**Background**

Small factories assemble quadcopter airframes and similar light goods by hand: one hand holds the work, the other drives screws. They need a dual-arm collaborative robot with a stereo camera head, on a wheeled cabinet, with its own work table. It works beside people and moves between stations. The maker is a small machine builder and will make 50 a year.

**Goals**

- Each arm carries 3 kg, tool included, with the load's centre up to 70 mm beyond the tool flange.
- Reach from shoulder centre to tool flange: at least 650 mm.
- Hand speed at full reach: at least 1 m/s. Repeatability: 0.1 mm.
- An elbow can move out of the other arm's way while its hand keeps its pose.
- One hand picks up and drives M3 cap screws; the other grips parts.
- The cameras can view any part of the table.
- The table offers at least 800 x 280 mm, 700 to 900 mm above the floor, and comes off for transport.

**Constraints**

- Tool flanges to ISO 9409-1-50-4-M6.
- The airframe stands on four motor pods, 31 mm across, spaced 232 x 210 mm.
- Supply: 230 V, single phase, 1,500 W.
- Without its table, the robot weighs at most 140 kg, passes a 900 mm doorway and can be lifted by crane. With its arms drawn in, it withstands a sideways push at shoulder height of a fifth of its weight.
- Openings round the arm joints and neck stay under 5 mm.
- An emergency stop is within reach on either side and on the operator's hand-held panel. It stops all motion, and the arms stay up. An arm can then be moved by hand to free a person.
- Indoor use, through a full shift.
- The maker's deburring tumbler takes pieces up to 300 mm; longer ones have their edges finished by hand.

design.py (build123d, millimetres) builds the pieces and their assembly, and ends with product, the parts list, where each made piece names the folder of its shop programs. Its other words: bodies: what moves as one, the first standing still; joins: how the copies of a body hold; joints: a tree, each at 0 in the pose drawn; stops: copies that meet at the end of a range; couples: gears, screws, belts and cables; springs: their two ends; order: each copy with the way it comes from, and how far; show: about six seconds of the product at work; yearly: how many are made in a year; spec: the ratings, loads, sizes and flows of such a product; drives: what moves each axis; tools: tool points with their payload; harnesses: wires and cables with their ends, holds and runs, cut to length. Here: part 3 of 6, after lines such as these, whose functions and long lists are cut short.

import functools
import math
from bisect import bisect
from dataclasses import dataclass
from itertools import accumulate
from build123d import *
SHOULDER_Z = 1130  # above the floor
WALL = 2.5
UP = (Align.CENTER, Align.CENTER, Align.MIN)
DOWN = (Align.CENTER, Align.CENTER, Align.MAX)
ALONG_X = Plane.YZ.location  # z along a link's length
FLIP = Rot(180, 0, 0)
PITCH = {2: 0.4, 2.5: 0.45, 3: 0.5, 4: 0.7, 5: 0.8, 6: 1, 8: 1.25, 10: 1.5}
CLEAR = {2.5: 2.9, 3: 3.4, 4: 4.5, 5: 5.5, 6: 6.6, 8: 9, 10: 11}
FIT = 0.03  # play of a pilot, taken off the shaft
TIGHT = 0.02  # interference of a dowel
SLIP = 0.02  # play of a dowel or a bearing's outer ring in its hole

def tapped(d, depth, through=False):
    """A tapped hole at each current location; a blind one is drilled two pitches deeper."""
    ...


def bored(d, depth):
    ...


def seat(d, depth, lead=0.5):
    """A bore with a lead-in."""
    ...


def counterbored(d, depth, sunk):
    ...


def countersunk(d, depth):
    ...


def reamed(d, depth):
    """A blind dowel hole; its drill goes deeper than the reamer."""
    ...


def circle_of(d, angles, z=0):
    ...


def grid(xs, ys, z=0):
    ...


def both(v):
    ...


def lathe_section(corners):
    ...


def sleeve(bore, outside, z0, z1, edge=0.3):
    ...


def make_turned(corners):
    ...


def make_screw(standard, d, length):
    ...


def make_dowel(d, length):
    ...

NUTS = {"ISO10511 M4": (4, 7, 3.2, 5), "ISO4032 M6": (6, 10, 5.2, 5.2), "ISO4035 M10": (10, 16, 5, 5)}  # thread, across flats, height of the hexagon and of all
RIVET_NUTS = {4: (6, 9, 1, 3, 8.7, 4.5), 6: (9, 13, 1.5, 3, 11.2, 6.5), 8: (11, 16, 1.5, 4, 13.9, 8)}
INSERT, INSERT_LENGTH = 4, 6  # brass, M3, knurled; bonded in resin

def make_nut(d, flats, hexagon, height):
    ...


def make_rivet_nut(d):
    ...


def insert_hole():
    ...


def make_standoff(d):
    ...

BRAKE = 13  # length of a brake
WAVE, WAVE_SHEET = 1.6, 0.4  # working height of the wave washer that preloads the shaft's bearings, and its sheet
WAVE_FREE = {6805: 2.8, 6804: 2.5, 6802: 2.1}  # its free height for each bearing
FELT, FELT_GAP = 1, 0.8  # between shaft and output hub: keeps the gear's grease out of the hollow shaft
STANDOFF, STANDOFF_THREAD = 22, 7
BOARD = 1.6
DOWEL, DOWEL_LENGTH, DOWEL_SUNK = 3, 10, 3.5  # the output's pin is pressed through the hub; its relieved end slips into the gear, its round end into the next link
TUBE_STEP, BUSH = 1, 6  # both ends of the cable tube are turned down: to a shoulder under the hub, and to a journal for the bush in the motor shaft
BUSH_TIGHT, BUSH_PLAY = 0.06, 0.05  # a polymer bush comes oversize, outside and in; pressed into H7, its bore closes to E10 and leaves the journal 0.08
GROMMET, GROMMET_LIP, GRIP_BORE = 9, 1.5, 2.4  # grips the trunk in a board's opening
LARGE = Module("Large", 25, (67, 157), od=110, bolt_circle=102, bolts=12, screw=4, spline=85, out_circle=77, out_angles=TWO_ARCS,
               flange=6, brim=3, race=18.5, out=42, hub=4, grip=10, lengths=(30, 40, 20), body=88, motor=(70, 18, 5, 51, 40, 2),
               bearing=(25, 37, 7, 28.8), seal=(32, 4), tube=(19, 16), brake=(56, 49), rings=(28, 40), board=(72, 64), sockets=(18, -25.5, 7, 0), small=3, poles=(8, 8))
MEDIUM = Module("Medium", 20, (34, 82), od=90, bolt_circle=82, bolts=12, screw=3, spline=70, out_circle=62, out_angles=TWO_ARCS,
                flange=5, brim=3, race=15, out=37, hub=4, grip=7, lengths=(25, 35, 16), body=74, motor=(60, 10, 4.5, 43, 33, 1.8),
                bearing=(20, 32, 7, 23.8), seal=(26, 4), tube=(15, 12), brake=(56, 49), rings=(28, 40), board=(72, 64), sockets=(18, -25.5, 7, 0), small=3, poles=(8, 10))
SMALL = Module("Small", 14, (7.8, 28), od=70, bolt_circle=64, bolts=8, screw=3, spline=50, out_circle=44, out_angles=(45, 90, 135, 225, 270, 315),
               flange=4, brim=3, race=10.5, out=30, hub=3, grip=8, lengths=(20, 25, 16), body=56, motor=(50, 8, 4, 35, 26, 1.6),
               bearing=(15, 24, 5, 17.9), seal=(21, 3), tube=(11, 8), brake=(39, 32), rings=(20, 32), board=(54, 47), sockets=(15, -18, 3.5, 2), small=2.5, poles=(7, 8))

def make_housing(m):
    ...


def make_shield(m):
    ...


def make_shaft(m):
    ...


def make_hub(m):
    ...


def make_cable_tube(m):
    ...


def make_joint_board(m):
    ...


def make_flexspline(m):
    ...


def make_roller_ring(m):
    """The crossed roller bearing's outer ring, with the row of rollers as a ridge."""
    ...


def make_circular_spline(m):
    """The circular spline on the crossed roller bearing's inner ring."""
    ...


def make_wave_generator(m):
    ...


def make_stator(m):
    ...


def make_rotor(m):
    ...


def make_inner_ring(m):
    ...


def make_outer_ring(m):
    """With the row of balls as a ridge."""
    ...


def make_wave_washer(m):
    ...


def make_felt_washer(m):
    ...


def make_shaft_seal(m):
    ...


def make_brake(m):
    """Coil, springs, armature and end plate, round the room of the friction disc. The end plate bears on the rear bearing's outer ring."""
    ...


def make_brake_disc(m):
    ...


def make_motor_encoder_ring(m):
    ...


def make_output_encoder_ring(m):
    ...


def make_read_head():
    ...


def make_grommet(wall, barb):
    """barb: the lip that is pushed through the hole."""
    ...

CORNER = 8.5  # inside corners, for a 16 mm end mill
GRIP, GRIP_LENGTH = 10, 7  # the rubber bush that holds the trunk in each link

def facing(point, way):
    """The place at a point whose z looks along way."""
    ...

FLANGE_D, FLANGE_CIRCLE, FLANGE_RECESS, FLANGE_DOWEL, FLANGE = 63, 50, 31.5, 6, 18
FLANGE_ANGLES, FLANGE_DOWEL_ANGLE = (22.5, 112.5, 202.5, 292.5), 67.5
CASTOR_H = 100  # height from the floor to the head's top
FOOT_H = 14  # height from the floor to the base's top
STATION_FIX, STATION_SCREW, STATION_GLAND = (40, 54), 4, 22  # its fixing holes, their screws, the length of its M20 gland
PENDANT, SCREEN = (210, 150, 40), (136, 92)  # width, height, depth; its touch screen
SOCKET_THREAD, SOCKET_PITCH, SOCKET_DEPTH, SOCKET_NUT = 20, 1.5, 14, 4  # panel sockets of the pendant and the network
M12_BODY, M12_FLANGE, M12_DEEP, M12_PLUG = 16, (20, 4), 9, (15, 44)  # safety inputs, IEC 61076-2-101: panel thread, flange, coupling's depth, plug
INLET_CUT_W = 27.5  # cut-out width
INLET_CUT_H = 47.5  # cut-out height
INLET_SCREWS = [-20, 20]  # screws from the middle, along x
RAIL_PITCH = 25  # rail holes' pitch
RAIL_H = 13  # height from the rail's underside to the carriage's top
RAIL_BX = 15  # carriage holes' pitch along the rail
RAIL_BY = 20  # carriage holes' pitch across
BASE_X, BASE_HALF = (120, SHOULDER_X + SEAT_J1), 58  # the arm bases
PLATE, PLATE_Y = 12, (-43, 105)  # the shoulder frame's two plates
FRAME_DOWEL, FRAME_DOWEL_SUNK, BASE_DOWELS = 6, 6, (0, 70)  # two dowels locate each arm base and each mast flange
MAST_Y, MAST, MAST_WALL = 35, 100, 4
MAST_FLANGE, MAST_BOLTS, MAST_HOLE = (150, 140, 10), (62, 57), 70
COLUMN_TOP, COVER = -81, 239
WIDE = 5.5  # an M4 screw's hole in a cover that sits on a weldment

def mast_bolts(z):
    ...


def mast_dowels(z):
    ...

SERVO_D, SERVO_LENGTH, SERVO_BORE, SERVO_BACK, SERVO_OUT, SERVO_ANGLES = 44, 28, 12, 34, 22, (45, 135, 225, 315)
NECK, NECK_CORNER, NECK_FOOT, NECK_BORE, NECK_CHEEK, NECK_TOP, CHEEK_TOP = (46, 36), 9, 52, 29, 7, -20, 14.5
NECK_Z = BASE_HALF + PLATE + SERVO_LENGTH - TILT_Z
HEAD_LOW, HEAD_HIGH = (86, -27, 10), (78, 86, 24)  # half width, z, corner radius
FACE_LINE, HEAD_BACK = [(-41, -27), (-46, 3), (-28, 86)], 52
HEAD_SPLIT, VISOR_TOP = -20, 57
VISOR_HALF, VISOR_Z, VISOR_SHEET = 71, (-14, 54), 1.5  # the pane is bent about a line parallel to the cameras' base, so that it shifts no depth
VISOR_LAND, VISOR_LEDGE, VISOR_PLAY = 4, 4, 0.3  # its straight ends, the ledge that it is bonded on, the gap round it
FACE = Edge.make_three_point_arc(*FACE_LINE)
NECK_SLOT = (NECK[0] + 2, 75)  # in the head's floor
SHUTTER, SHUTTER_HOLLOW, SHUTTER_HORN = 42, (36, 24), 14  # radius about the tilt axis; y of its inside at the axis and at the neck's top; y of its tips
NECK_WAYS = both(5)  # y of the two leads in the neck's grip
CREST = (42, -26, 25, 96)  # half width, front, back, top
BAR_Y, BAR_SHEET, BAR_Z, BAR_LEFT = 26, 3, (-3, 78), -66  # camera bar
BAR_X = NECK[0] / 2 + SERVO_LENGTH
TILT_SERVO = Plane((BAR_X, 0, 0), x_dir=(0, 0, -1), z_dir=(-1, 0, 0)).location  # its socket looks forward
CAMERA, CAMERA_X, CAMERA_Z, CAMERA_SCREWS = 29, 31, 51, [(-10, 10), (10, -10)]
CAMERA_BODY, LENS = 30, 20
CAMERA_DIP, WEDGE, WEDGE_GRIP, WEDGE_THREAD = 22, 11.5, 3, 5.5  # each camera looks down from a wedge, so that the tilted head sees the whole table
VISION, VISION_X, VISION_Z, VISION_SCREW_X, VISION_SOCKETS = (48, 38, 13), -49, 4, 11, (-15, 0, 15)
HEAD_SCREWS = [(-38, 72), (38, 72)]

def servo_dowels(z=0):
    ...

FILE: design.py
def make_neck_shutter():
    """One in front of the neck and one behind it: they fill the slot in the head's floor at every tilt, so that no finger gets in."""
    with BuildPart() as shutter:
        with BuildSketch(Plane.YZ):
            Polygon((SHUTTER_HORN, -SHUTTER), (SHUTTER, -SHUTTER), (SHUTTER, 0), (SHUTTER_HOLLOW[0], 0), (SHUTTER_HOLLOW[1], NECK_TOP), (SHUTTER_HORN, NECK_TOP), align=None)
            Circle(SHUTTER, mode=Mode.INTERSECT)
        extrude(amount=NECK[0] / 2, both=True)
        with BuildSketch():
            RectangleRounded(*NECK, NECK_CORNER)
        extrude(amount=-SHUTTER, mode=Mode.SUBTRACT)
    return shutter.part


def make_neck_grip():
    """Its head stops on the neck's top."""
    r = NECK_BORE / 2 + 0.1
    with BuildPart() as grip:
        revolve(lathe_section([(0, -GRIP_LENGTH), (r, -GRIP_LENGTH, 0.8), (r, 0), (r + 1, 0), (r + 1, 1), (0, 1)]), Axis.Z)
        with Locations(*grid([0], NECK_WAYS, 1)):
            seat(GRIP_BORE, GRIP_LENGTH + 1, 1)
    return grip.part


def neck_dowels():
    return [p * FLIP for p in servo_dowels(NECK_Z)] + [TILT_SERVO * p * FLIP for p in servo_dowels(SERVO_LENGTH)]


def bar_dowels():
    return [TILT_SERVO * p for p in servo_dowels()]


def bar_back(x, z, lift=0.0):
    return facing((x, BAR_Y + BAR_SHEET + lift, z), (0, 1, 0))


def bar_grommets():
    """Between the cameras, and on the tilt axis."""
    return [bar_back(0, CAMERA_Z), Pos(BAR_X + BAR_SHEET, 0, 0) * ALONG_X]


def vision_screws(lift=0.0):
    return [bar_back(VISION_X + x, VISION_Z, lift) for x in both(VISION_SCREW_X)]


WEDGE_HOLES = [(x - u, CAMERA_Z + v) for x in both(CAMERA_X) for u, v in CAMERA_SCREWS]
CAMERA_SEAT = Rot(CAMERA_DIP, 0, 0) * Pos(0, -WEDGE, 0)  # from where its axis meets the bar


def make_camera_bar():
    """One bent plate carries both cameras, so that their spacing holds."""
    t = BAR_SHEET
    with BuildPart() as bar:
        with BuildSketch(Plane.XY.offset(BAR_Z[0])) as plan:
            Polygon((BAR_LEFT, BAR_Y), (BAR_X, BAR_Y), (BAR_X, -18), (BAR_X + t, -18), (BAR_X + t, BAR_Y + t), (BAR_LEFT, BAR_Y + t), align=None)
            fillet([v for v in plan.vertices() if (v.X, v.Y) == (BAR_X, BAR_Y)], t)
            fillet([v for v in plan.vertices() if (v.X, v.Y) == (BAR_X + t, BAR_Y + t)], 2 * t)
        extrude(amount=BAR_Z[1] - BAR_Z[0])
        with BuildSketch(Plane.YZ.offset(BAR_X)):
            RectangleRounded(36, 36, 4)
        extrude(amount=t)
        with Locations(*[Pos(BAR_X + t, 0, 0) * ALONG_X * p for p in circle_of(SERVO_BACK, SERVO_ANGLES)], *[bar_back(*p) for p in WEDGE_HOLES + HEAD_SCREWS]):
            bored(CLEAR[3], t)
        with Locations(*bar_dowels()):
            bored(DOWEL - TIGHT, t)
        with Locations(*[bar_back(x, CAMERA_Z) for x in both(CAMERA_X)]):
            bored(17, t)
        with Locations(*bar_grommets()):
            bored(GROMMET, t)
        with Locations(*vision_screws()):
            tapped(3, t, through=True)
    return bar.part


def camera_screws(y=0):
    return [facing((u, y, v), (0, 1, 0)) for u, v in CAMERA_SCREWS]


def wedge_threads():
    return [CAMERA_SEAT.inverse() * facing((-u, 0, v), (0, 1, 0)) for u, v in CAMERA_SCREWS]


def make_camera_wedge():
    """Origin: the camera's back."""
    with BuildPart() as wedge:
        Box(CAMERA, 2 * WEDGE, CAMERA, align=(Align.CENTER, Align.MIN, Align.CENTER))
        split(bisect_by=Plane(CAMERA_SEAT.inverse() * Plane.XZ.location))
        with Locations(facing((0, 2 * WEDGE, 0), (0, 1, 0))):
            bored(17, 2 * WEDGE)
        with Locations(*camera_screws(2 * WEDGE)):
            counterbored(3, 2 * WEDGE, 2 * WEDGE - WEDGE_GRIP)
        with Locations(*wedge_threads()):
            tapped(3, WEDGE_THREAD)
    return wedge.part


def make_camera():
    """Its back lies on y = 0, and it looks along -y."""
    with BuildPart() as camera:
        with BuildSketch(Plane.XZ):
            RectangleRounded(CAMERA, CAMERA, 2)
        extrude(amount=CAMERA_BODY)
        with Locations(facing((0, -CAMERA_BODY, 0), (0, -1, 0))):
            Cylinder(12, LENS, align=UP)
            with Locations((0, 0, LENS)):
                Cone(6, 10, 3, align=DOWN, mode=Mode.SUBTRACT)
        with Locations(*camera_screws()):
            bored(3, 7)
    return camera.part


def make_vision_unit():
    with BuildPart() as unit:
        Box(VISION[0], VISION[2], VISION[1], align=(Align.CENTER, Align.MIN, Align.CENTER))
        with Locations((0, VISION[2], 0)):
            with GridLocations(5, 1, 3, 1):
                Box(2.5, 4, VISION[1] - 6, mode=Mode.SUBTRACT)  # cooling ribs
        with Locations(*grid(VISION_SOCKETS, [VISION[2] / 2], VISION[1] / 2)):
            Box(9, 6, 2)
        with Locations(*[facing((x, VISION[2], 0), (0, 1, 0)) for x in both(VISION_SCREW_X)]):
            bored(CLEAR[3], VISION[2])
    return unit.part


def head_body(inset=0.0):
    (w0, z0, r0), (w1, z1, r1) = HEAD_LOW, HEAD_HIGH
    with BuildPart() as head:
        with BuildSketch(Plane.XZ.offset(inset - HEAD_BACK)) as front:
            Polygon((inset - w0, z0 + inset), (w0 - inset, z0 + inset), (w1 - inset, z1 - inset), (inset - w1, z1 - inset), align=None)
            fillet(front.vertices().group_by(Axis.Y)[0], r0 - inset)
            fillet(front.vertices().group_by(Axis.Y)[-1], r1 - inset)
        extrude(amount=120)
        fillet(head.faces().sort_by(Axis.Y)[-1].edges(), 8 - inset)
        with BuildSketch(Plane.YZ):
            with Locations(FACE.arc_center):
                Circle(FACE.radius - inset)
        extrude(amount=100, both=True, mode=Mode.INTERSECT)
        fillet(head.faces().sort_by(Axis.Y)[0].edges(), 5 - inset)
    return head.part


def head_wall():
    outside, inside = head_body(), head_body(WALL)
    with BuildPart() as wall:
        add(outside)
        add(inside, mode=Mode.SUBTRACT)
        with Locations((0, 0, HEAD_LOW[1])):
            Box(*NECK_SLOT, 12, mode=Mode.SUBTRACT)  # the neck and its shutters swing in this slot
    return wall.part


def make_head_shell():
    wall = head_wall()
    with BuildPart() as shell:
        add(wall)
        split(bisect_by=Plane.XZ.offset(-HEAD_SPLIT - 0.2), keep=Keep.BOTTOM)
        with Locations(*[bar_back(*p) for p in HEAD_SCREWS]):
            Cylinder(5.5, HEAD_BACK - BAR_Y - BAR_SHEET - 1, align=UP)
            Cylinder(CLEAR[3] / 2, WALL, align=UP, mode=Mode.SUBTRACT)
            with Locations((0, 0, WALL)):
                Cylinder(3.5, 30, align=UP, mode=Mode.SUBTRACT)
        with Locations(*[(x, HEAD_BACK, 12) for x in range(-60, 61, 10)]):
            Box(3, 8, 30, mode=Mode.SUBTRACT)  # vents
    return shell.part


def make_brow():
    wall, inside = head_wall(), head_body(WALL / 2)
    half, front, back, top = CREST
    posts = [Solid.make_cylinder(5, 90, Plane((x, BAR_Y, z), z_dir=(0, -1, 0))) & inside for x, z in HEAD_SCREWS]
    with BuildPart() as brow:
        add(wall)
        split(bisect_by=Plane.XZ.offset(-HEAD_SPLIT), keep=Keep.TOP)
        split(bisect_by=Plane.XY.offset(VISOR_TOP), keep=Keep.TOP)
        add(posts)
        with BuildPart() as crest:
            with BuildSketch(Plane.YZ):
                Polygon((front, HEAD_HIGH[1] - 2), (HEAD_SPLIT, HEAD_HIGH[1] - 2), (HEAD_SPLIT, HEAD_HIGH[1] + 0.3), (back, HEAD_HIGH[1] + 0.3), (back - 14, top), (front + 6, top), align=None)
            extrude(amount=half, both=True)
            fillet(crest.faces().sort_by(Axis.Z)[-1].edges(), 4)
        with Locations(*[facing((x, BAR_Y, z), (0, 1, 0)) for x, z in HEAD_SCREWS]):
            insert_hole()
    return brow.part


def make_visor_frame():
    wall, (low, high) = head_wall(), VISOR_Z
    with BuildPart() as frame:
        add(wall)
        split(bisect_by=Plane.XZ.offset(-HEAD_SPLIT), keep=Keep.TOP)
        split(bisect_by=Plane.XY.offset(VISOR_TOP), keep=Keep.BOTTOM)
        with BuildSketch(Plane.YZ):  # the pane's rebate
            Polygon(tuple(FACE.arc_center)[:2], on_face(low, 20, -VISOR_PLAY), on_face(high, 20, VISOR_PLAY), align=None)
            with Locations(FACE.arc_center):
                Circle(FACE.radius - VISOR_SHEET, mode=Mode.SUBTRACT)
        extrude(amount=VISOR_HALF + VISOR_PLAY, both=True, mode=Mode.SUBTRACT)
        with BuildSketch(Plane.XZ):
            with Locations((0, (low + high) / 2)):
                RectangleRounded(2 * (VISOR_HALF - VISOR_LEDGE), high - low - 2 * VISOR_LEDGE, 5)
        extrude(amount=HEAD_BACK, mode=Mode.SUBTRACT)
    return frame.part


def face_angle(z, along=0.0):
    return math.asin((z - FACE.arc_center.Y) / FACE.radius) + along / FACE.radius


def on_face(z, out=0.0, along=0.0, straight=0.0):
    """(y, z) from the face's point at height z: out of the face, up along its curve, then straight on."""
    a, r = face_angle(z, along), FACE.radius + out
    return FACE.arc_center.X - r * math.cos(a) + straight * math.sin(a), FACE.arc_center.Y + r * math.sin(a) + straight * math.cos(a)


def make_visor():
    """Cast sheet, bent warm over a form."""
    (low, high), land = VISOR_Z, VISOR_LAND
    outer, inner = ([on_face(low, out, land, -land), on_face(low, out, land), on_face((low + high) / 2, out), on_face(high, out, -land), on_face(high, out, -land, land)] for out in (0, -VISOR_SHEET))
    with BuildPart() as visor:
        with BuildSketch(Plane.YZ):
            with BuildLine():
                ThreePointArc(*outer[1:4])
                Polyline(*outer[3:], inner[4], inner[3])
                ThreePointArc(*inner[1:4])
                Polyline(inner[1], inner[0], *outer[:2])
            make_face()
        extrude(amount=VISOR_HALF, both=True)
    return visor.part


# ---------------------------------------------------------------- cabinet and wheeled base
CABINET_X, CABINET_Y, CABINET_SHEET, CABINET_RETURN = 220, (-150, 200), 3, 30
PAD = (50, 10)  # tapped M10, for a castor or a foot
BEAM, BEAM_X, BEAM_Y = (60, 40, 4), 300, (-420, 320)  # off its table the robot stands a push of a fifth of its weight at the shoulders
BEAM_Z = CASTOR_H + PAD[1]
FLOOR, ROOF = 10, 8
FLOOR_Z = BEAM_Z + BEAM[1] + FLOOR
ROOF_Z = SHOULDER_Z + COLUMN_TOP - 2 * COVER - 1
CABINET_H = ROOF_Z - ROOF - FLOOR_Z
MAST_LENGTH = SHOULDER_Z - BASE_HALF - PLATE - ROOF_Z - 2 * MAST_FLANGE[2]
PANEL_Y, PANEL_HALF, PANEL = -125, 205, 4  # the mounting panel's face
DOOR_SHEET, DRAWER_H, DRAWER = 2, 70, (180, 130)  # the drawer's half width and depth
DOOR_X, DOOR_SCREWS, DRAWER_SCREW = CABINET_X - 18, (95, 235, 380), 45
DOOR_Y = CABINET_Y[1] + RIVET_NUTS[4][2]  # door and drawer lie on the heads of the rivet nuts
SIDE_Y, STOP_Z, GUARD_Z, SOCKET_Z, INLET_Z, FAN_Z, FAN = 90, 320, 365, 220, 130, 300, (80, 25, 71.5)

# bought units on the panel: x, height over the cabinet's floor, width, height, depth
UNITS = {"Drive supply": (-45, 85, 278, 127, 84), "Logic supply": (150, 85, 63, 125, 113), "Controller": (95, 320, 180, 120, 70), "Safety relay": (-175, 320, 45, 100, 110),
         "Contactor": (-115, 320, 45, 80, 90), "Brake module": (150, 205, 64, 44, 45), "Breaker": (-14, 320, 18, 80, 70)}
CONTACTOR_PITCH, EXPANSION, EXPANSION_Y = 62, (120, 60, 35), 135
LUG_SHEET, LUG_REACH, STRIP = 2, 6, (8, 4, 18)  # a terminal strip: from the edge, height, to the next tier
TIE_MOUNT = (19, 4.5)
POWER_BOARD, POWER_BOARD_AT, POWER_BOARD_HOLES = (220, 70), (-20, 205), ((-104, -35, 35, 104), both(30))
POWER_SOCKETS = {"J1": (88, -18), "J2": (-86, -18), "J3": (28, 18), "J4": (0, 18), "J5": (-26, 18), "J6": (88, 18), "J7": (-56, 18), "J8": (-20, -18), "J9": (-88, 18), "J10": (-52, -18), "J11": (56, -18)}


def on_panel(x, z, lift=0.0):
    """A place on the mounting panel: y up, z toward the door."""
    return Plane((x, PANEL_Y + lift, FLOOR_Z + z), x_dir=(-1, 0, 0), z_dir=(0, 1, 0)).location


def on_side(side, z):
    """A place on the outside of a side wall, from the cabinet's floor: y up."""
    return Plane((side * CABINET_X, SIDE_Y, z), x_dir=(0, side, 0), z_dir=(side, 0, 0)).location


WALL_STUDS = [on_side(1, z) * Pos(60, 0) * FLIP for z in (150, 60, 370)]  # earth leads of door, drawer and column
MAINS_STUDS = [on_side(side, z) * Pos(side * (y - SIDE_Y), 0) * FLIP for side, y, z in ((1, 70, 110), (-1, 150, 70), (-1, 25, 175))]  # of logic supply, inlet and drive supply
DOOR_STUD, DRAWER_STUD = Pos(-120, 95, DOOR_SHEET) * FLIP, Pos(130, -110)


def drawer_studs():
    return [*(Pos(0, EXPANSION_Y - DOOR_Y) * p for p in lug_places(EXPANSION[1])), DRAWER_STUD]


def unit_places():
    places = [(name, on_panel(x, z), h) for name, (x, z, _, h, _) in UNITS.items()]
    x, z, _, h, _ = UNITS["Contactor"]
    return places + [("Contactor", on_panel(x + CONTACTOR_PITCH, z), h)]


def lug_places(height, z=0.0):
    return grid([0], both(height / 2 + LUG_REACH), z)


def tube_holes(width, height, *rows):
    """Places and diameters of rows of holes (x, diameter) in a tube's top, bottom and front wall."""
    return [(facing((x, v * width / 2, w * height / 2), (0, v, w)), d) for row, (v, w) in zip(rows, ((0, 1), (0, -1), (-1, 0))) for x, d in row]


def make_tube(width, height, wall, length, *rows):
    """Square or oblong tube along x."""
    with BuildPart() as tube:
        with BuildSketch(Plane.YZ):
            RectangleRounded(width, height, 2 * wall)
            RectangleRounded(width - 2 * wall, height - 2 * wall, wall, mode=Mode.SUBTRACT)
        extrude(amount=length / 2, both=True)
        for place, d in tube_holes(width, height, *rows):
            with Locations(place):
                bored(d, wall)
    return tube.part


def make_pad():
    with BuildPart() as pad:
        with BuildSketch():
            RectangleRounded(PAD[0], PAD[0], 6)
        extrude(amount=-PAD[1])
        tapped(10, PAD[1], through=True)
    return pad.part


def make_cabinet_plate(roof):
    thick, half = (ROOF, CABINET_X) if roof else (FLOOR, BEAM_X + BEAM[0] / 2)
    with BuildPart() as plate:
        with BuildSketch():
            with Locations((0, sum(CABINET_Y) / 2)):
                RectangleRounded(2 * half + 10, CABINET_Y[1] - CABINET_Y[0] + 10, 10)
        extrude(amount=-thick)
        if roof:
            with Locations((0, MAST_Y)):
                bored(MAST_HOLE, thick)
            with Locations(*mast_bolts(0)):
                bored(CLEAR[8], thick)
            with Locations(*mast_dowels(0)):
                bored(FRAME_DOWEL + SLIP, thick)
    return plate.part


def make_cabinet_wall():
    t, (front, back) = CABINET_SHEET, CABINET_Y
    with BuildPart() as wall:
        with BuildSketch():
            with Locations((0, (front + back) / 2)):
                RectangleRounded(2 * CABINET_X, back - front, 2 * t)
                RectangleRounded(2 * (CABINET_X - t), back - front - 2 * t, t, mode=Mode.SUBTRACT)
            with Locations((0, back)):
                Rectangle(2 * (CABINET_X - CABINET_RETURN), 4 * t, mode=Mode.SUBTRACT)
        extrude(amount=CABINET_H)
        with Locations(*[facing((x, back, z), (0, 1, 0)) for x in both(DOOR_X) for z in (DRAWER_SCREW, *DOOR_SCREWS)]):
            bored(RIVET_NUTS[4][0], t)
        with Locations(*[p * FLIP for p in WALL_STUDS + MAINS_STUDS]):
            bored(4, t)
        with Locations(on_side(-1, STOP_Z), on_side(-1, GUARD_Z)):
            bored(M12_BODY + 0.3, t)
        with Locations(on_side(-1, SOCKET_Z), on_side(1, SOCKET_Z)):
            bored(SOCKET_THREAD + 0.3, t)
        with Locations(on_side(-1, INLET_Z)):
            Box(INLET_CUT_W, INLET_CUT_H, 2 * t, mode=Mode.SUBTRACT)
            with Locations(*grid(INLET_SCREWS, [0])):
                tapped(3, t, through=True)
        with BuildSketch(Plane(on_side(1, FAN_Z))):
            with GridLocations(1, 9, 1, 7):
                SlotOverall(56, 5)
            with GridLocations(FAN[2], FAN[2], 2, 2):
                Circle(CLEAR[4] / 2)
        extrude(amount=-t, mode=Mode.SUBTRACT)
    return wall.part


def panel_threads():
    home = on_panel(0, 0).inverse()
    return {4: [home * place * p for _, place, h in unit_places() for p in lug_places(h)], 3: [home * on_panel(*POWER_BOARD_AT) * p for p in grid(*POWER_BOARD_HOLES)]}


def make_mounting_panel():
    with BuildPart() as panel:
        Box(2 * PANEL_HALF, CABINET_H, PANEL, align=(Align.CENTER, Align.MIN, Align.MAX))
        for d, places in panel_threads().items():
            with Locations(*places):
                tapped(d, PANEL, through=True)
    return panel.part


def make_door():
    with BuildPart() as door:
        with BuildSketch():
            with Locations((0, DRAWER_H + 2)):
                RectangleRounded(2 * CABINET_X - 12, CABINET_H - DRAWER_H - 4, 4, align=(Align.CENTER, Align.MIN))
            with Locations(*grid(both(DOOR_X), DOOR_SCREWS)):
                Circle(WIDE / 2, mode=Mode.SUBTRACT)
            with Locations((0, 140)):
                with GridLocations(100, 12, 3, 5):
                    SlotOverall(80, 5, mode=Mode.SUBTRACT)
        extrude(amount=DOOR_SHEET)
        with Locations(DOOR_STUD * FLIP):
            bored(4, DOOR_SHEET)
    return door.part


def make_drawer():
    """Origin: on the cabinet's floor, at the inside of the drawer's front."""
    t = DOOR_SHEET
    with BuildPart() as drawer:
        with BuildSketch(Plane.YZ) as side:
            Polygon((-DRAWER[1], 0), (t, 0), (t, DRAWER_H), (0, DRAWER_H), (0, t), (-DRAWER[1], t), align=None)
            fillet([v for v in side.vertices() if (v.X, v.Y) == (0, t)], t)
            fillet([v for v in side.vertices() if (v.X, v.Y) == (t, 0)], 2 * t)
        extrude(amount=DRAWER[0], both=True)
        with BuildSketch(Plane.XZ):
            with Locations((0, DRAWER_H)):
                RectangleRounded(2 * CABINET_X - 12, DRAWER_H - 12, 4, align=(Align.CENTER, Align.MAX))
        extrude(amount=-t)
        with BuildSketch(Plane.XZ):
            with Locations((0, DRAWER_SCREW)):
                SlotOverall(90, 10)  # pull
            with Locations(*grid(both(DOOR_X), [DRAWER_SCREW])):
                Circle(WIDE / 2)
        extrude(amount=-t, mode=Mode.SUBTRACT)
        with Locations(*[p * FLIP for p in drawer_studs()]):
            bored(4, t)
    return drawer.part


def make_unit(width, height, depth, tiers=1):
    """A cased electrical unit with two screw lugs, terminal strips above and below, and a ribbed front."""
    with BuildPart() as unit:
        Box(width, height, depth, align=UP)
        Box(min(width, 40), height + 4 * LUG_REACH, LUG_SHEET, align=UP)
        with Locations(*lug_places(height, LUG_SHEET)):
            bored(CLEAR[4], LUG_SHEET)
        with Locations((0, 0, depth)):
            with GridLocations(1, 6, 1, 3):
                Box(0.7 * width, 2.5, 4, mode=Mode.SUBTRACT)
        with Locations(*grid([0], [y for k in range(tiers) for y in both(height / 2 - STRIP[0] - k * STRIP[2])], depth)):
            Box(0.85 * width, 10, STRIP[1], align=UP)
    return unit.part


def make_tie_mount():
    with BuildPart() as mount:
        Box(TIE_MOUNT[0], TIE_MOUNT[0], 1.5, align=UP)
        Box(9, 6, TIE_MOUNT[1], align=UP)
        with Locations((0, 0, 1.5)):
            Box(4.5, 6, 1.8, align=UP, mode=Mode.SUBTRACT)
    return mount.part


def make_fan():
    with BuildPart() as fan:
        with BuildSketch():
            RectangleRounded(FAN[0], FAN[0], 4)
            Circle(FAN[0] / 2 - 2, mode=Mode.SUBTRACT)
            Circle(16)
            with PolarLocations(27, 7):
                Rectangle(27, 2, rotation=20)
            with GridLocations(FAN[2], FAN[2], 2, 2):
                Circle(2, mode=Mode.SUBTRACT)
        extrude(amount=-FAN[1])
    return fan.part


def make_power_board():
    with BuildPart() as board:
        with BuildSketch():
            Rectangle(*POWER_BOARD)
            with Locations(*grid(*POWER_BOARD_HOLES)):
                Circle(1.6, mode=Mode.SUBTRACT)
        extrude(amount=BOARD)
    return board.part


# ---------------------------------------------------------------- screwdriver: x from the flange's face, z up
MOUNT, MOUNT_HALF, MOUNT_Z = 8, 32, (-50, 42)
ROOF_PLATE, ROOF_PLATE_X, TOOL_HALF = 7, (-16, 72), 20
RAIL_Z, CARRIAGE_Z, YIELD = -6, -20, 10
SLIDE, SLIDE_Z, SLIDE_TAB, SLIDE_HALF = 6, (-64, 4), 66, 16
SLIDE_X = MOUNT + RAIL_H
ROD_X, ROD, ROD_LENGTH, ROD_THREAD, COLLAR = 48, 8, 50, 11, 16
SPRING, SPRING_WIRE, SPRING_FREE, SPRING_COILS = 15, 1.2, 50, 9
SPRING_FITTED = MOUNT_Z[1] - SLIDE_Z[1]
DRIVER_X, DRIVER_D, DRIVER_NOSE, DRIVER_TOP, DRIVER_PLUG, DRIVER_TIP = 113, 28, 38, 161, 180, -69  # heights from the holder's top
HOLDER, HOLDER_R, HOLDER_HOLE = 6, 27, 18
MOUNT_ANGLES = FLANGE_ANGLES[::2]  # the two flange screws that lie beside the slide, so that the tool comes off in one piece
NOZZLE_END, SLEEVE, SLEEVE_TRAVEL = -43, 9, 4  # the sprung sleeve slides into the nozzle as the bit enters a screw
HEAD_POCKET = (5.7, 2.5)  # in the sleeve's tip, for an ISO 4762 M3 head
BIT_TIP = DRIVER_TIP + HEAD_POCKET[1] + 0.5
NOZZLE_PORT = facing((-12, -11, -24), (-1, -0.9, 1))  # leans toward the hose
PUMP, PUMP_Z, PUMP_SCREWS = (26, 24, 56), -10, both(32)


def make_driver_mount():
    with BuildPart() as mount:
        with BuildSketch(Plane.YZ):
            with Locations((0, sum(MOUNT_Z) / 2)):
                RectangleRounded(2 * MOUNT_HALF, MOUNT_Z[1] - MOUNT_Z[0], 4)
        extrude(amount=MOUNT)
        with BuildSketch(Plane.YZ):
            Circle((FLANGE_RECESS - FIT) / 2)
        extrude(amount=-2)
        with Locations(*[ALONG_X * p for p in circle_of(FLANGE_CIRCLE, MOUNT_ANGLES, MOUNT)]):
            countersunk(6, MOUNT)
        with Locations(ALONG_X * circle_of(FLANGE_CIRCLE, [FLANGE_DOWEL_ANGLE], MOUNT)[0]):
            bored(FLANGE_DOWEL - TIGHT, MOUNT)
        with Locations(*[Pos(MOUNT, 0, RAIL_Z + k * RAIL_PITCH) * ALONG_X for k in (-1.5, 1.5)]):
            tapped(3, MOUNT, through=True)
        with Locations(*grid([MOUNT / 2], both(12), MOUNT_Z[1])):
            tapped(4, 7)
        with Locations(*[facing((MOUNT / 2, MOUNT_HALF, PUMP_Z + z), (0, 1, 0)) for z in PUMP_SCREWS]):
            tapped(3, 5)
    return mount.part


def make_spring_plate():
    with BuildPart() as plate:
        with BuildSketch():
            with Locations((sum(ROOF_PLATE_X) / 2, 0)):
                RectangleRounded(ROOF_PLATE_X[1] - ROOF_PLATE_X[0], 2 * TOOL_HALF, 3)
        extrude(amount=ROOF_PLATE)
        with Locations(*grid([MOUNT / 2], both(12), ROOF_PLATE)):
            countersunk(4, ROOF_PLATE)
        with Locations((ROD_X, 0, ROOF_PLATE)):
            bored(ROD + 0.5, ROOF_PLATE)
    return plate.part


def make_driver_slide():
    (z0, z1), x0 = SLIDE_Z, SLIDE_X
    with BuildPart() as slide:
        with BuildSketch(Plane.XZ):
            Polygon((x0, z0), (x0 + SLIDE, z0), (x0 + SLIDE, z1 - SLIDE), (SLIDE_TAB, z1 - SLIDE), (SLIDE_TAB, z1), (x0, z1), align=None)
        extrude(amount=SLIDE_HALF, both=True)
        with Locations(*carriage_screws()):
            bored(CLEAR[3], SLIDE)
            bored(6.5, 1)
        with Locations((ROD_X, 0, z1)):
            tapped(6, SLIDE, through=True)
        with Locations(*[p * FLIP for p in grid([x0 + SLIDE / 2], (-11, 0, 11), z0)]):
            tapped(3, 7)
    return slide.part


def carriage_screws():
    return [Pos(SLIDE_X + SLIDE, y, CARRIAGE_Z + z) * ALONG_X for y in both(RAIL_BY / 2) for z in both(RAIL_BX / 2)]


def make_driver_holder():
    with BuildPart() as holder:
        with BuildSketch() as plan:
            with Locations((SLIDE_X, 0)):
                Rectangle(DRIVER_X - SLIDE_X, 2 * SLIDE_HALF, align=(Align.MIN, Align.CENTER))
            with Locations((DRIVER_X, 0)):
                Circle(HOLDER_R)
            fillet([v for v in plan.vertices() if abs(abs(v.Y) - SLIDE_HALF) < 0.01 and v.X > SLIDE_X + 1], 20)
        extrude(amount=-HOLDER)
        with Locations((DRIVER_X, 0)):
            bored(HOLDER_HOLE + 0.25, HOLDER)
        with Locations(*grid([SLIDE_X + SLIDE / 2], (-11, 0, 11))):
            bored(CLEAR[3], HOLDER)
    return holder.part


def make_guide_rod():
    """ISO 7379 shoulder screw; the shoulder stands on z = 0."""
    top = ROD_LENGTH + 5.5
    with BuildPart() as rod:
        revolve(lathe_section([(0, -ROD_THREAD), (3, -ROD_THREAD), (3, 0), (ROD / 2, 0), (ROD / 2, ROD_LENGTH), (6.5, ROD_LENGTH), (6.5, top, 0.5), (0, top)]), Axis.Z)
        with BuildSketch(Plane.XY.offset(top)):
            RegularPolygon(2, 6, major_radius=False)
        extrude(amount=-3.3, mode=Mode.SUBTRACT)
    return rod.part


def stop_collar_outline():
    return sleeve(ROD + 0.2, COLLAR, SPRING_FITTED + ROOF_PLATE, ROD_LENGTH)


def make_stop_collar():
    return make_turned(stop_collar_outline())


def stop_sleeve_outline():
    return sleeve(ROD + 0.4, 11, 0, SPRING_FITTED - YIELD)


def make_stop_sleeve():
    return make_turned(stop_sleeve_outline())


def make_slide_spring():
    with BuildPart() as spring:
        Cylinder(SPRING / 2, SPRING_FITTED, align=UP)
        Cylinder(SPRING / 2 - SPRING_WIRE, SPRING_FITTED, align=UP, mode=Mode.SUBTRACT)
    return spring.part


def make_screwdriver_body():
    r = DRIVER_D / 2
    with BuildPart() as body:
        with BuildSketch(Plane.XZ):
            with BuildLine():
                Spline((r - 1.5, DRIVER_NOSE), (r - 1, 90), (r + 0.5, 130), (r - 1, 150), (8, DRIVER_TOP))
                Polyline((8, DRIVER_TOP), (0, DRIVER_TOP), (0, DRIVER_NOSE), (r - 1.5, DRIVER_NOSE))
            make_face()
        revolve(axis=Axis.Z)
        with Locations((-4, -r, 120)):
            Box(6, 7, 15, mode=Mode.SUBTRACT)  # well of the direction switch
    return body.part


def make_screwdriver_clutch():
    r = DRIVER_D / 2 - 1.5
    return make_turned([(2.1, -HOLDER - 8), (HOLDER_HOLE / 2, -HOLDER - 8), (HOLDER_HOLE / 2, 0), (r - 1.5, 0), (r - 1.5, 12), (r, 15), (r, DRIVER_NOSE),
                        (0, DRIVER_NOSE), (0, 10.1), (2.1, 10.1)])


def make_screwdriver_plug():
    return make_turned([(0, DRIVER_TOP), (6, DRIVER_TOP), (6, DRIVER_TOP + 7), (5, DRIVER_TOP + 7), (5, DRIVER_PLUG, 1), (0, DRIVER_PLUG)])


def make_screwdriver_bit():
    with BuildPart() as bit:
        revolve(lathe_section([(0, BIT_TIP + 6), (2, BIT_TIP + 6, 0.5), (2, 10), (0, 10)]), Axis.Z)
        with BuildSketch(Plane.XY.offset(BIT_TIP)):
            RegularPolygon(1.25, 6, major_radius=False)
        extrude(amount=6)
    return bit.part


def make_suction_nozzle():
    """Screws on the clutch's nose, and so clamps the screwdriver in its holder."""
    guide, stop = SLEEVE / 2 + 0.03, NOZZLE_END + 7 + SLEEVE_TRAVEL
    with BuildPart() as nozzle:
        revolve(lathe_section([(3, stop), (guide, stop), (guide, NOZZLE_END), (7.5, NOZZLE_END), (7.5, -35), (9, -33), (9, -18), (11.5, -16), (11.5, -HOLDER),
                               (HOLDER_HOLE / 2, -HOLDER), (HOLDER_HOLE / 2, -HOLDER - 9), (3, -HOLDER - 9)]), Axis.Z)
        with Locations(NOZZLE_PORT):
            Cylinder(3.5, 13, align=DOWN)
            bored(2, 18)
    return nozzle.part


def make_nozzle_sleeve():
    """A screw's head seals on the floor of its pocket."""
    pocket, floor, top = HEAD_POCKET[0] / 2, DRIVER_TIP + HEAD_POCKET[1], NOZZLE_END + 7
    return make_turned([(pocket, DRIVER_TIP, 0.4), (SLEEVE / 2, DRIVER_TIP, 0.6), (SLEEVE / 2, top), (3, top), (3, floor + 2), (2.25, floor + 1.5), (2.25, floor), (pocket, floor)])


def make_vacuum_pump():
    with BuildPart() as pump:
        with Locations((-MOUNT / 2, 0)):
            Box(*PUMP, align=(Align.MIN, Align.MIN, Align.CENTER))
        fillet(pump.edges().filter_by(Axis.Z).group_by(Axis.Y)[-1], 6)
        Box(MOUNT, 2, PUMP[2] + 16, align=(Align.CENTER, Align.MIN, Align.CENTER))
        with Locations(*[facing((0, 2, z), (0, 1, 0)) for z in PUMP_SCREWS]):
            bored(CLEAR[3], 2)
    return pump.part


# ---------------------------------------------------------------- gripper: x from the flange's face, z up
ADAPTER, ADAPTER_GRIP, GRIPPER_FOOT = 30, 8, 6
GRIPPER = (62, 76, 28)
GRIPPER_FRONT = ADAPTER + GRIPPER_FOOT + GRIPPER[0]
JAW, JAW_Y, STROKE, PINION = (6, 14, 20), 28, 8, 10
FINGER, FINGER_DROP, FINGER_TOE, FINGER_SCREWS = (8, 10), 108, 19, both(5)
GRIPPER_CLOCK = 90  # the flange's socket looks up


def gripper_adapter_outline():
    spigot = (FLANGE_RECESS - FIT) / 2
    return [(10, -2), (spigot, -2, 0.5), (spigot, 0), (FLANGE_D / 2, 0, 0.5), (FLANGE_D / 2, ADAPTER, 0.5), (10, ADAPTER, 0.5)]


def gripper_screws(z):
    return circle_of(FLANGE_CIRCLE + 2, (45, 90, 225, 270), z)


def make_gripper_adapter():
    with BuildPart() as adapter:
        revolve(lathe_section(gripper_adapter_outline()), Axis.Z)
        with Locations(*circle_of(FLANGE_CIRCLE, FLANGE_ANGLES, ADAPTER)):
            counterbored(6, ADAPTER, ADAPTER - ADAPTER_GRIP)
        with Locations(*gripper_screws(ADAPTER)):
            tapped(4, 8)
        with Locations(circle_of(FLANGE_CIRCLE, [FLANGE_DOWEL_ANGLE - GRIPPER_CLOCK])[0] * FLIP):
            reamed(FLANGE_DOWEL - TIGHT, 6)
    return adapter.part


def make_gripper_foot():
    with BuildPart() as foot:
        Cylinder(FLANGE_D / 2, GRIPPER_FOOT, align=UP)
        with Locations(*gripper_screws(GRIPPER_FOOT)):
            bored(CLEAR[4], GRIPPER_FOOT)
    return foot.part


def make_gripper_body():
    with BuildPart() as body:
        with Locations((GRIPPER_FRONT, 0, 0)):
            Box(*GRIPPER, align=(Align.MAX, Align.CENTER, Align.CENTER))
        chamfer(body.edges().filter_by(Axis.X), 2)
        with Locations(*[(GRIPPER_FRONT, y, 0) for y in both(JAW_Y - STROKE / 2)]):
            Box(16.2, JAW[1] + STROKE, 12.2, mode=Mode.SUBTRACT)  # the jaws' guideways
            with Locations((-6, 0, 0)):
                Box(4.2, JAW[1] + STROKE, 18.2, mode=Mode.SUBTRACT)
        with Locations((GRIPPER_FRONT - 6, 0, 0)):
            Box(4.2, 2 * JAW_Y, 18.2, mode=Mode.SUBTRACT)  # room of the two racks
            with Locations(ALONG_X):
                bored(4.1, 14)
    return body.part


def make_gripper_pinion():
    return make_turned([(0, -14), (2, -14), (2, -2), (PINION / 2 - 0.1, -2), (PINION / 2 - 0.1, 2), (0, 2)])


def make_gripper_jaw():
    with BuildPart() as jaw:
        with Locations((0.1, 0, 0)):
            Box(JAW[0] - 0.1, *JAW[1:], align=(Align.MIN, Align.CENTER, Align.CENTER))
            Box(8, JAW[1], 12, align=(Align.MAX, Align.CENTER, Align.CENTER))
        with Locations((-6, 0, 0)):
            Box(4, JAW[1], 18)
            with Locations((0, 0, PINION / 2)):
                Box(4, JAW_Y + 3, 9 - PINION / 2, align=(Align.CENTER, Align.MAX, Align.MIN))  # rack
        with Locations((JAW[0], 0, 0)):  # the channel that takes a finger's moment
            Box(3, *JAW[1:], align=(Align.MIN, Align.CENTER, Align.CENTER))
            Box(3, FINGER[1] + 0.05, JAW[2], align=(Align.MIN, Align.CENTER, Align.CENTER), mode=Mode.SUBTRACT)
        with Locations(*[Pos(JAW[0], 0, z) * ALONG_X for z in FINGER_SCREWS]):
            bored(3, 5.5)
    return jaw.part


def make_finger():
    """Origin: between its two screws, in the middle of its thickness; the toe points along y."""
    half = FINGER[1] / 2
    with BuildPart() as finger:
        with BuildSketch(Plane.YZ) as side:
            Polygon((-half, 10), (-half, -FINGER_DROP), (FINGER_TOE, -FINGER_DROP), (FINGER_TOE, 9 - FINGER_DROP), (half, 9 - FINGER_DROP), (half, 10), align=None)
            fillet([v for v in side.vertices() if (v.X, v.Y) == (half, 9 - FINGER_DROP)], CORNER)
        extrude(amount=FINGER[0] / 2, both=True)
        with Locations(*[Pos(FINGER[0] / 2, 0, z) * ALONG_X for z in FINGER_SCREWS]):
            bored(CLEAR[3], FINGER[0])
    return finger.part


# ---------------------------------------------------------------- work table
TABLE, TABLE_Y, TABLE_Z = (930, 330, 15), -360, 790
SLOT_PITCH, SLOTS, SLOT = 30, 11, (6, 2.5, 11, 5)  # mouth, lip, width and height of the room for a nut
SLOT_NUT = (4, 2)  # heights of its foot and of its step in the mouth
LEG, APRON, TABLE_WALL = 50, 60, 3
LEG_X, LEG_Y = 435, 135
TABLE_SCREWS_X, TABLE_SCREWS_Y = (-372, -186, 0, 186, 372), both(75)
FRAME_Z = TABLE_Z - TABLE[2] - RIVET_NUTS[6][2]
FOOT_RISE = 12  # free thread of a levelling foot, under its pad
DRONE_MOTORS = (116, 105)
NEST, NEST_POCKET, NEST_GRIP = 28, (32, 4), 9  # height, pocket for a motor pod, metal under the screws' heads
# blocks on the table: from x, to x, width, height, screws
BLOCKS = {"Clamp nest": (-74, 20, 56, NEST, [(-64, -15), (-64, 15)]), "Plain nest": (-22, 30, 46, NEST, [(22, -15), (22, 15)]),
          "Propeller rest": (-20, 110, 24, 24, [(30, 0), (90, 0)]), "Screw tray": (-11, 11, 180, 14, [(0, -75), (0, 75)])}
PROPELLER_AT, TRAY_AT, TRAY_POCKETS = (258, -450), (-236, -315), range(-60, 61, 12)
CLAMP_X, CLAMP_Z, CLAMP_SCREWS, CLAMP_TRAVEL = -42, 12, both(17), 5
CRADLE_X, CRADLE_SCREWS = -220, both(50)  # the pendant hangs on the front apron, its stop button 690 above the floor
CRADLE, CRADLE_SHEET = (140, 9, PENDANT[1] + 26, 20), 2  # width, from its screws up and down, height of the lip
STATION_ALONG = {"Long apron": -375, "Short apron": 30}  # a fixed stop button by each arm, on the front and on the +x apron, 715 above the floor
STATION_THREADS = {name: [(at + x, STATION_SCREW) for x in both(STATION_FIX[0] / 2)] for name, at in STATION_ALONG.items()}
# tubes: width, height, wall, length, holes in the top, the bottom and the front
TUBES = {"Mast": (MAST, MAST, MAST_WALL, MAST_LENGTH),
         "Base beam": (*BEAM, BEAM_Y[1] - BEAM_Y[0], [(TABLE_Y + LEG_Y - sum(BEAM_Y) / 2, RIVET_NUTS[8][0])], [(x, CLEAR[10]) for x in both((BEAM_Y[1] - BEAM_Y[0]) / 2 - 35)]),
         "Table leg": (LEG, LEG, TABLE_WALL, FRAME_Z - FOOT_H - FOOT_RISE - PAD[1]),
         "Long apron": (LEG, APRON, TABLE_WALL, 2 * LEG_X - LEG, [(x, RIVET_NUTS[6][0]) for x in TABLE_SCREWS_X], [], [(CRADLE_X + x, RIVET_NUTS[4][0]) for x in CRADLE_SCREWS] + STATION_THREADS["Long apron"]),
         "Short apron": (LEG, APRON, TABLE_WALL, 2 * LEG_Y - LEG, [(y, RIVET_NUTS[6][0]) for y in TABLE_SCREWS_Y], [], STATION_THREADS["Short apron"]),
         "Docking rail": (LEG, LEG, TABLE_WALL, 2 * LEG_X - LEG, [(x, 20) for x in both(BEAM_X)], [(x, 11) for x in both(BEAM_X)])}


def table_section():
    """(y, z) corners of the extruded T-slot plate."""
    mouth, lip, room, high = SLOT
    side = [(mouth / 2, 0), (mouth / 2, -lip), (room / 2, -lip), (room / 2, -lip - high)]
    slot = side + [(-y, z) for y, z in side[::-1]]
    top = [((SLOTS // 2 - k) * SLOT_PITCH + y, z) for k in range(SLOTS) for y, z in slot]
    return [(-TABLE[1] / 2, -TABLE[2]), (TABLE[1] / 2, -TABLE[2]), (TABLE[1] / 2, 0), *top, (-TABLE[1] / 2, 0)]


def table_screws():
    return grid(TABLE_SCREWS_X, both(LEG_Y)) + grid(both(LEG_X), TABLE_SCREWS_Y)


def make_table_top():
    with BuildPart() as top:
        with BuildSketch(Plane.YZ):
            Polygon(*table_section(), align=None)
        extrude(amount=TABLE[0] / 2, both=True)
        with Locations(*table_screws()):
            countersunk(6, TABLE[2])
    return top.part


def cradle_corners():
    """Its outside in side view: x out from the apron, y up from the screws."""
    t, (_, top, drop, lip) = CRADLE_SHEET, CRADLE
    front = PENDANT[2] + 1 + 2 * t
    return [(0, top), (0, -drop - t), (front, -drop - t), (front, lip - drop)]


def cradle_screws():
    return [Pos(CRADLE_SHEET, 0, z) * ALONG_X for z in CRADLE_SCREWS]


def make_pendant_cradle():
    t, outside = CRADLE_SHEET, cradle_corners()
    inside = [(x + u, y + v) for (x, y), (u, v) in zip(outside, ((t, 0), (t, t), (-t, t), (-t, 0)))]
    with BuildPart() as cradle:
        with BuildSketch() as side:
            Polygon(*outside, *inside[::-1], align=None)
            for corners, radius in ((inside, t), (outside, 2 * t)):
                fillet([v for v in side.vertices() if (round(v.X), round(v.Y)) in corners[1:3]], radius)
        extrude(amount=CRADLE[0] / 2, both=True)
        with Locations(*cradle_screws()):
            bored(WIDE, t)
    return cradle.part


def make_slot_nut():
    with BuildPart() as nut:
        Box(12, SLOT[2] - 0.6, SLOT_NUT[0], align=DOWN)
        Box(12, SLOT[0] - 0.2, SLOT_NUT[1], align=UP)
        with Locations((0, 0, SLOT_NUT[1])):
            bored(5, sum(SLOT_NUT))
    return nut.part


def make_block(name):
    x0, x1, width, height, screws = BLOCKS[name]
    with BuildPart() as block:
        with BuildSketch():
            with Locations(((x0 + x1) / 2, 0)):
                RectangleRounded(x1 - x0, width, 2)
        extrude(amount=height)
        with Locations((0, 0, height)):
            with Locations(*screws):
                counterbored(5, height, height - NEST_GRIP)
            if name.endswith("nest"):
                seat(*NEST_POCKET, 1)
            if name == "Clamp nest":
                with Locations(*grid([CLAMP_X], CLAMP_SCREWS)):
                    tapped(4, 8)
            if name == "Propeller rest":
                seat(12.5, 4, 1)
            if name == "Screw tray":
                with Locations(*grid([0], TRAY_POCKETS)):
                    seat(3.3, 9, 1.5)
    return block.part


def make_push_clamp():
    """A small push clamp, whose nylon jaw presses a motor pod against the side of its pocket; origin: that pocket."""
    with BuildPart() as clamp:
        with Locations((CLAMP_X - 2, 0, 0)):
            Box(18, 44, 4, align=UP)
            Box(18, 22, 20, align=UP)
        with Locations(Pos(CLAMP_X + 7, 0, CLAMP_Z) * ALONG_X):
            bored(10.1, 18)
        with Locations(*grid([CLAMP_X], CLAMP_SCREWS, 4)):
            bored(CLEAR[4], 4)
    return clamp.part


def make_clamp_plunger():
    with BuildPart() as plunger:
        with Locations(Pos(CLAMP_X + 18, 0, CLAMP_Z) * ALONG_X):
            Cylinder(5, 46, align=DOWN)
    return plunger.part


def make_clamp_jaw():
    with BuildPart() as jaw:
        with Locations((CLAMP_X + 7 + CLAMP_TRAVEL, 0, 2)):
            Box(20, 38, 19, align=(Align.MIN, Align.CENTER, Align.MIN))
        Cylinder(POD / 2, 30, align=UP, mode=Mode.SUBTRACT)
        with Locations(Pos(CLAMP_X + 18, 0, CLAMP_Z) * ALONG_X):
            bored(10, 6)
    return jaw.part


POD, MOTOR_TOP = 31, 42


def make_drone():
    """The work: a quadcopter's airframe. Origin: under its motor pods."""
    with BuildPart() as drone:
        for z, length, width in ((-14, 120, 50), (4, 165, 84), (26, 170, 88), (44, 125, 52)):
            with BuildSketch(Plane.XY.offset(z)):
                RectangleRounded(length, width, 0.3 * width)
        loft(ruled=True)
        with Locations((0, 0, 44)):
            with GridLocations(16, 1, 6, 1):
                Box(6, 30, 5, mode=Mode.SUBTRACT)
        for pod in grid(both(DRONE_MOTORS[0]), both(DRONE_MOTORS[1])):
            tip = pod.position + Vector(0, 0, 15)
            root = Vector(0.4 * tip.X, 0.15 * tip.Y, 20)
            for point, size in ((root, (34, 26)), (tip, (18, 14))):
                with BuildSketch(Plane(point, x_dir=(tip - root).cross(Vector(0, 0, 1)), z_dir=tip - root)):
                    RectangleRounded(*size, 5)
            loft()
            with Locations(pod):
                Cylinder(POD / 2, 26, align=UP)
                Cone(15, 10, MOTOR_TOP, align=UP)
                Cylinder(3, MOTOR_TOP + 20, align=UP)
    return drone.part


def make_propeller():
    with BuildPart() as propeller:
        Cylinder(6, 16, align=UP)
        for side in (-1, 1):
            for r, chord, twist in ((4, 6, 30), (30, 22, 20), (60, 18, 13), (92, 7, 8)):
                with BuildSketch(Plane((side * r, 0, 11), x_dir=(0, side, 0), z_dir=(side, 0, 0))):
                    SlotOverall(chord, 1.6, rotation=twist)
            loft(ruled=True)
        Cylinder(3, 16, align=UP, mode=Mode.SUBTRACT)
    return propeller.part


# ---------------------------------------------------------------- list of pieces
PIECES, MAKERS = {}, {}
ALUMINIUM, SHEET_ALUMINIUM, STEEL = "aluminium 6061-T6", "aluminium 5052-H32", "mild steel S235"
HOT_RESIN = "resin"  # the heat-resistant grade, oven-cured, stiff to 100 C: the arms' covers sit on frames that the drives may warm to 70 C
WHITE, BLUE, BRIGHT = "#f4f4f2 paint", "#1b2055 paint", "aluminium"


def made(name, maker, args, material, finish, **more):
    MAKERS[name] = functools.partial(maker, *args)
    PIECES[name] = {"folder": name.lower().replace(" ", "_"), "material": material, "finish": finish, **more}


def bought(name, maker, args, what, material=None, finish=None, grams=None, **more):
    MAKERS[name] = functools.partial(maker, *args)
    PIECES[name] = {"bought": what, **({"material": material, "finish": finish, "grams": grams} if material else {}), **more}
    return name


def threads(d, depth, places, male=False, pitch=None):
    return [{"male": male, "d": d, "pitch": pitch or PITCH[d], "from": point(p), "to": point(p, 0, 0, -depth)} for p in places]


def point(place, *xyz):
    return [round(v, 4) for v in (place * Pos(*xyz)).position]


def direction(place, *xyz):
    return [round(v, 7) for v in ((place * Pos(*xyz)).position - place.position).normalized()]


def screw(standard, d, length):
    kind = {"ISO4762": "Cap screw", "ISO7380": "Button screw", "ISO10642": "Countersunk screw"}[standard]
    size = f"M{d:g}x{length:g}"
    return bought(f"{kind} {size}", make_screw, (standard, d, length), f"{standard} {size}")


def nut(standard):
    return bought(f"Nut M{NUTS[standard][0]}", make_nut, NUTS[standard], standard)


def dowel(d, length):
    return bought(f"Dowel {d}x{length}", make_dowel, (d, length), f"ISO2338 {d}x{length}")

# grams: flexspline, roller ring, circular spline, wave generator, stator, rotor, brake, wave washer, the bearing's two rings; then N m of motor and brake, bearing
for m, grams, motor_torque, brake_torque, bearing in ((LARGE, (130, 500, 560, 120, 271, 113, 190, 1, 7, 15), 1.25, 2, 6805), (MEDIUM, (80, 290, 330, 70, 135, 52, 175, 0.7, 6, 12), 0.5, 1, 6804),
                                                      (SMALL, (35, 160, 165, 30, 76, 31, 85, 0.4, 2.4, 5), 0.25, 0.3, 6802)):
    gear = f"strain wave reducer, hat type with crossed roller bearing, size {m.gear}, 100 to 1, {m.torque[1]} N m peak"
    motor = f"frameless torque motor {m.motor[0]} x {m.motor[1]}, bore {m.motor[4]}, {motor_torque} N m, 48 V"
    brake = f"spring-applied brake, flat, {brake_torque} N m, lifted at 24 V, held at 10 V 1.2 W, bore {m.journal}, {m.brake[0]} x {BRAKE}"
    balls = f"deep groove ball bearing {bearing}-2Z, clearance C3, {m.bearing[0]} x {m.bearing[1]} x {m.bearing[2]}"
    made(f"{m.name} housing", make_housing, [m], ALUMINIUM, BRIGHT)
    made(f"{m.name} bearing shield", make_shield, [m], ALUMINIUM, BRIGHT)
    made(f"{m.name} motor shaft", make_shaft, [m], "steel C45", "bright steel")
    made(f"{m.name} output hub", make_hub, [m], ALUMINIUM, BRIGHT)
    made(f"{m.name} cable tube", make_cable_tube, [m], ALUMINIUM, BRIGHT)
    bought(f"{m.name} flexspline", make_flexspline, [m], gear, "alloy steel", "bright steel", grams[0])
    bought(f"{m.name} crossed roller ring", make_roller_ring, [m], gear, "bearing steel", "grey steel", grams[1])
    bought(f"{m.name} circular spline", make_circular_spline, [m], gear, "bearing steel", "bright steel", grams[2],
           threads=threads(m.screw, 2 * m.screw + 0.5, circle_of(m.out_circle, m.out_angles, m.out)))
    bought(f"{m.name} wave generator", make_wave_generator, [m], gear, "alloy steel", "bright steel", grams[3])
    bought(f"{m.name} stator", make_stator, [m], motor, "laminated silicon steel", "copper", grams[4])
    bought(f"{m.name} rotor", make_rotor, [m], motor, "steel ring with neodymium magnets", "nickel", grams[5])
    bought(f"{m.name} brake", make_brake, [m], brake, "steel", "blackened steel", grams[6])
    bought(f"{m.name} brake disc", make_brake_disc, [m], brake, "steel", "grey steel", round(grams[6] / 10))
    bought(f"{m.name} bearing inner ring", make_inner_ring, [m], balls, "bearing steel", "bright steel", grams[8])
    bought(f"{m.name} bearing outer ring", make_outer_ring, [m], balls, "bearing steel", "bright steel", grams[9])
    bought(f"{m.name} wave washer", make_wave_washer, [m], f"wave spring washer for bearing {bearing}, {m.washer[1]} x {m.washer[0]} x {WAVE_SHEET}, {WAVE_FREE[bearing]} high when free, 50 N", "spring steel", "bright steel", grams[7], flexible=True)
    bought(f"{m.name} felt washer", make_felt_washer, [m], f"felt washer {m.tube[0] - 0.5} x {m.journal + 6} x {FELT}", "felt", "grey", 0.1)
    bought(f"{m.name} shaft seal", make_shaft_seal, [m], f"shaft seal {m.bearing[0]} x {m.seal[0]} x {m.seal[1]}", "rubber NBR", "black rubber", 1.5)
    bought(f"{m.name} motor encoder ring", make_motor_encoder_ring, [m], f"magnetic encoder ring {m.rings[1]}, bore {m.journal}, axial absolute track", "steel", "black plastic", 10)
    bought(f"{m.name} output encoder ring", make_output_encoder_ring, [m], f"magnetic encoder ring {m.rings[0]}, bore {m.tube_end}, axial absolute track", "steel", "black plastic", 5)
    bought(f"{m.name} tube bush", make_turned, [sleeve(m.tube_end + BUSH_PLAY + BUSH_TIGHT, m.shaft_bore + BUSH_TIGHT, 0, BUSH)],
           f"polymer plain bearing {m.tube_end} x {m.shaft_bore} x {BUSH}, bore E10 after pressing into H7, dry running, 2 m/s", "pom", "#d8c878 plastic", 0.4)
bought("Encoder read head", make_read_head, [], "dual off-axis absolute read head for two concentric magnetic rings, 19 bit each, SSI, 3.3 V, solder pads", "FR4", "black plastic", 0.6)
bought("Board grommet", make_grommet, [BOARD, GROMMET_LIP], f"split rubber cable grommet for a {GROMMET} mm hole, grips 2.5 to 3.5 mm", "rubber", "black rubber", 0.3)
bought("Trunk grip", make_turned, [sleeve(GRIP_BORE, GRIP + 0.2, -GRIP_LENGTH, 0, 0.8)], f"split rubber cable bushing {GRIP} x {GRIP_LENGTH}, grips 2.5 to 3.5 mm", "rubber", "black rubber", 0.6)
DRIVE_BOARDS = {LARGE: "Shoulder drive board", MEDIUM: "Elbow drive board", SMALL: "Wrist drive board"}
for m, name in DRIVE_BOARDS.items():
    made(name, make_joint_board, [m], "FR4", "green")
for d, grip, grams in ((4, "0.5-3", 1.4), (6, "0.5-3", 4.3), (8, "3-5.5", 7.3)):
    *_, depth, thread = RIVET_NUTS[d]
    bought(f"Rivet nut M{d}", make_rivet_nut, [d], f"blind rivet nut M{d}, flat head, sheet {grip}, steel", "zinc steel", "zinc steel", grams, set=True, threads=threads(d, thread, [Pos(0, 0, thread - depth)]))
bought("Insert", make_turned, [sleeve(3, INSERT, -INSERT_LENGTH, 0, 0.1)], f"INSERT M3x{INSERT_LENGTH}")
bought("Clinch stud", make_dowel, [4, 10], "STUD M4x10")
bought("Washer M8", make_turned, [sleeve(8.4, 16, 0, 1.6, 0.1)], "ISO7089 M8")
for d in (2.5, 3):
    bought(f"Standoff M{d}", make_standoff, [d], f"hexagon standoff, male and female, M{d} x {STANDOFF}", "brass", "brass", d + 0.5,
           threads=threads(d, 1.5 * d, [Pos()], male=True) + threads(d, STANDOFF_THREAD, [Pos(0, 0, STANDOFF)]))
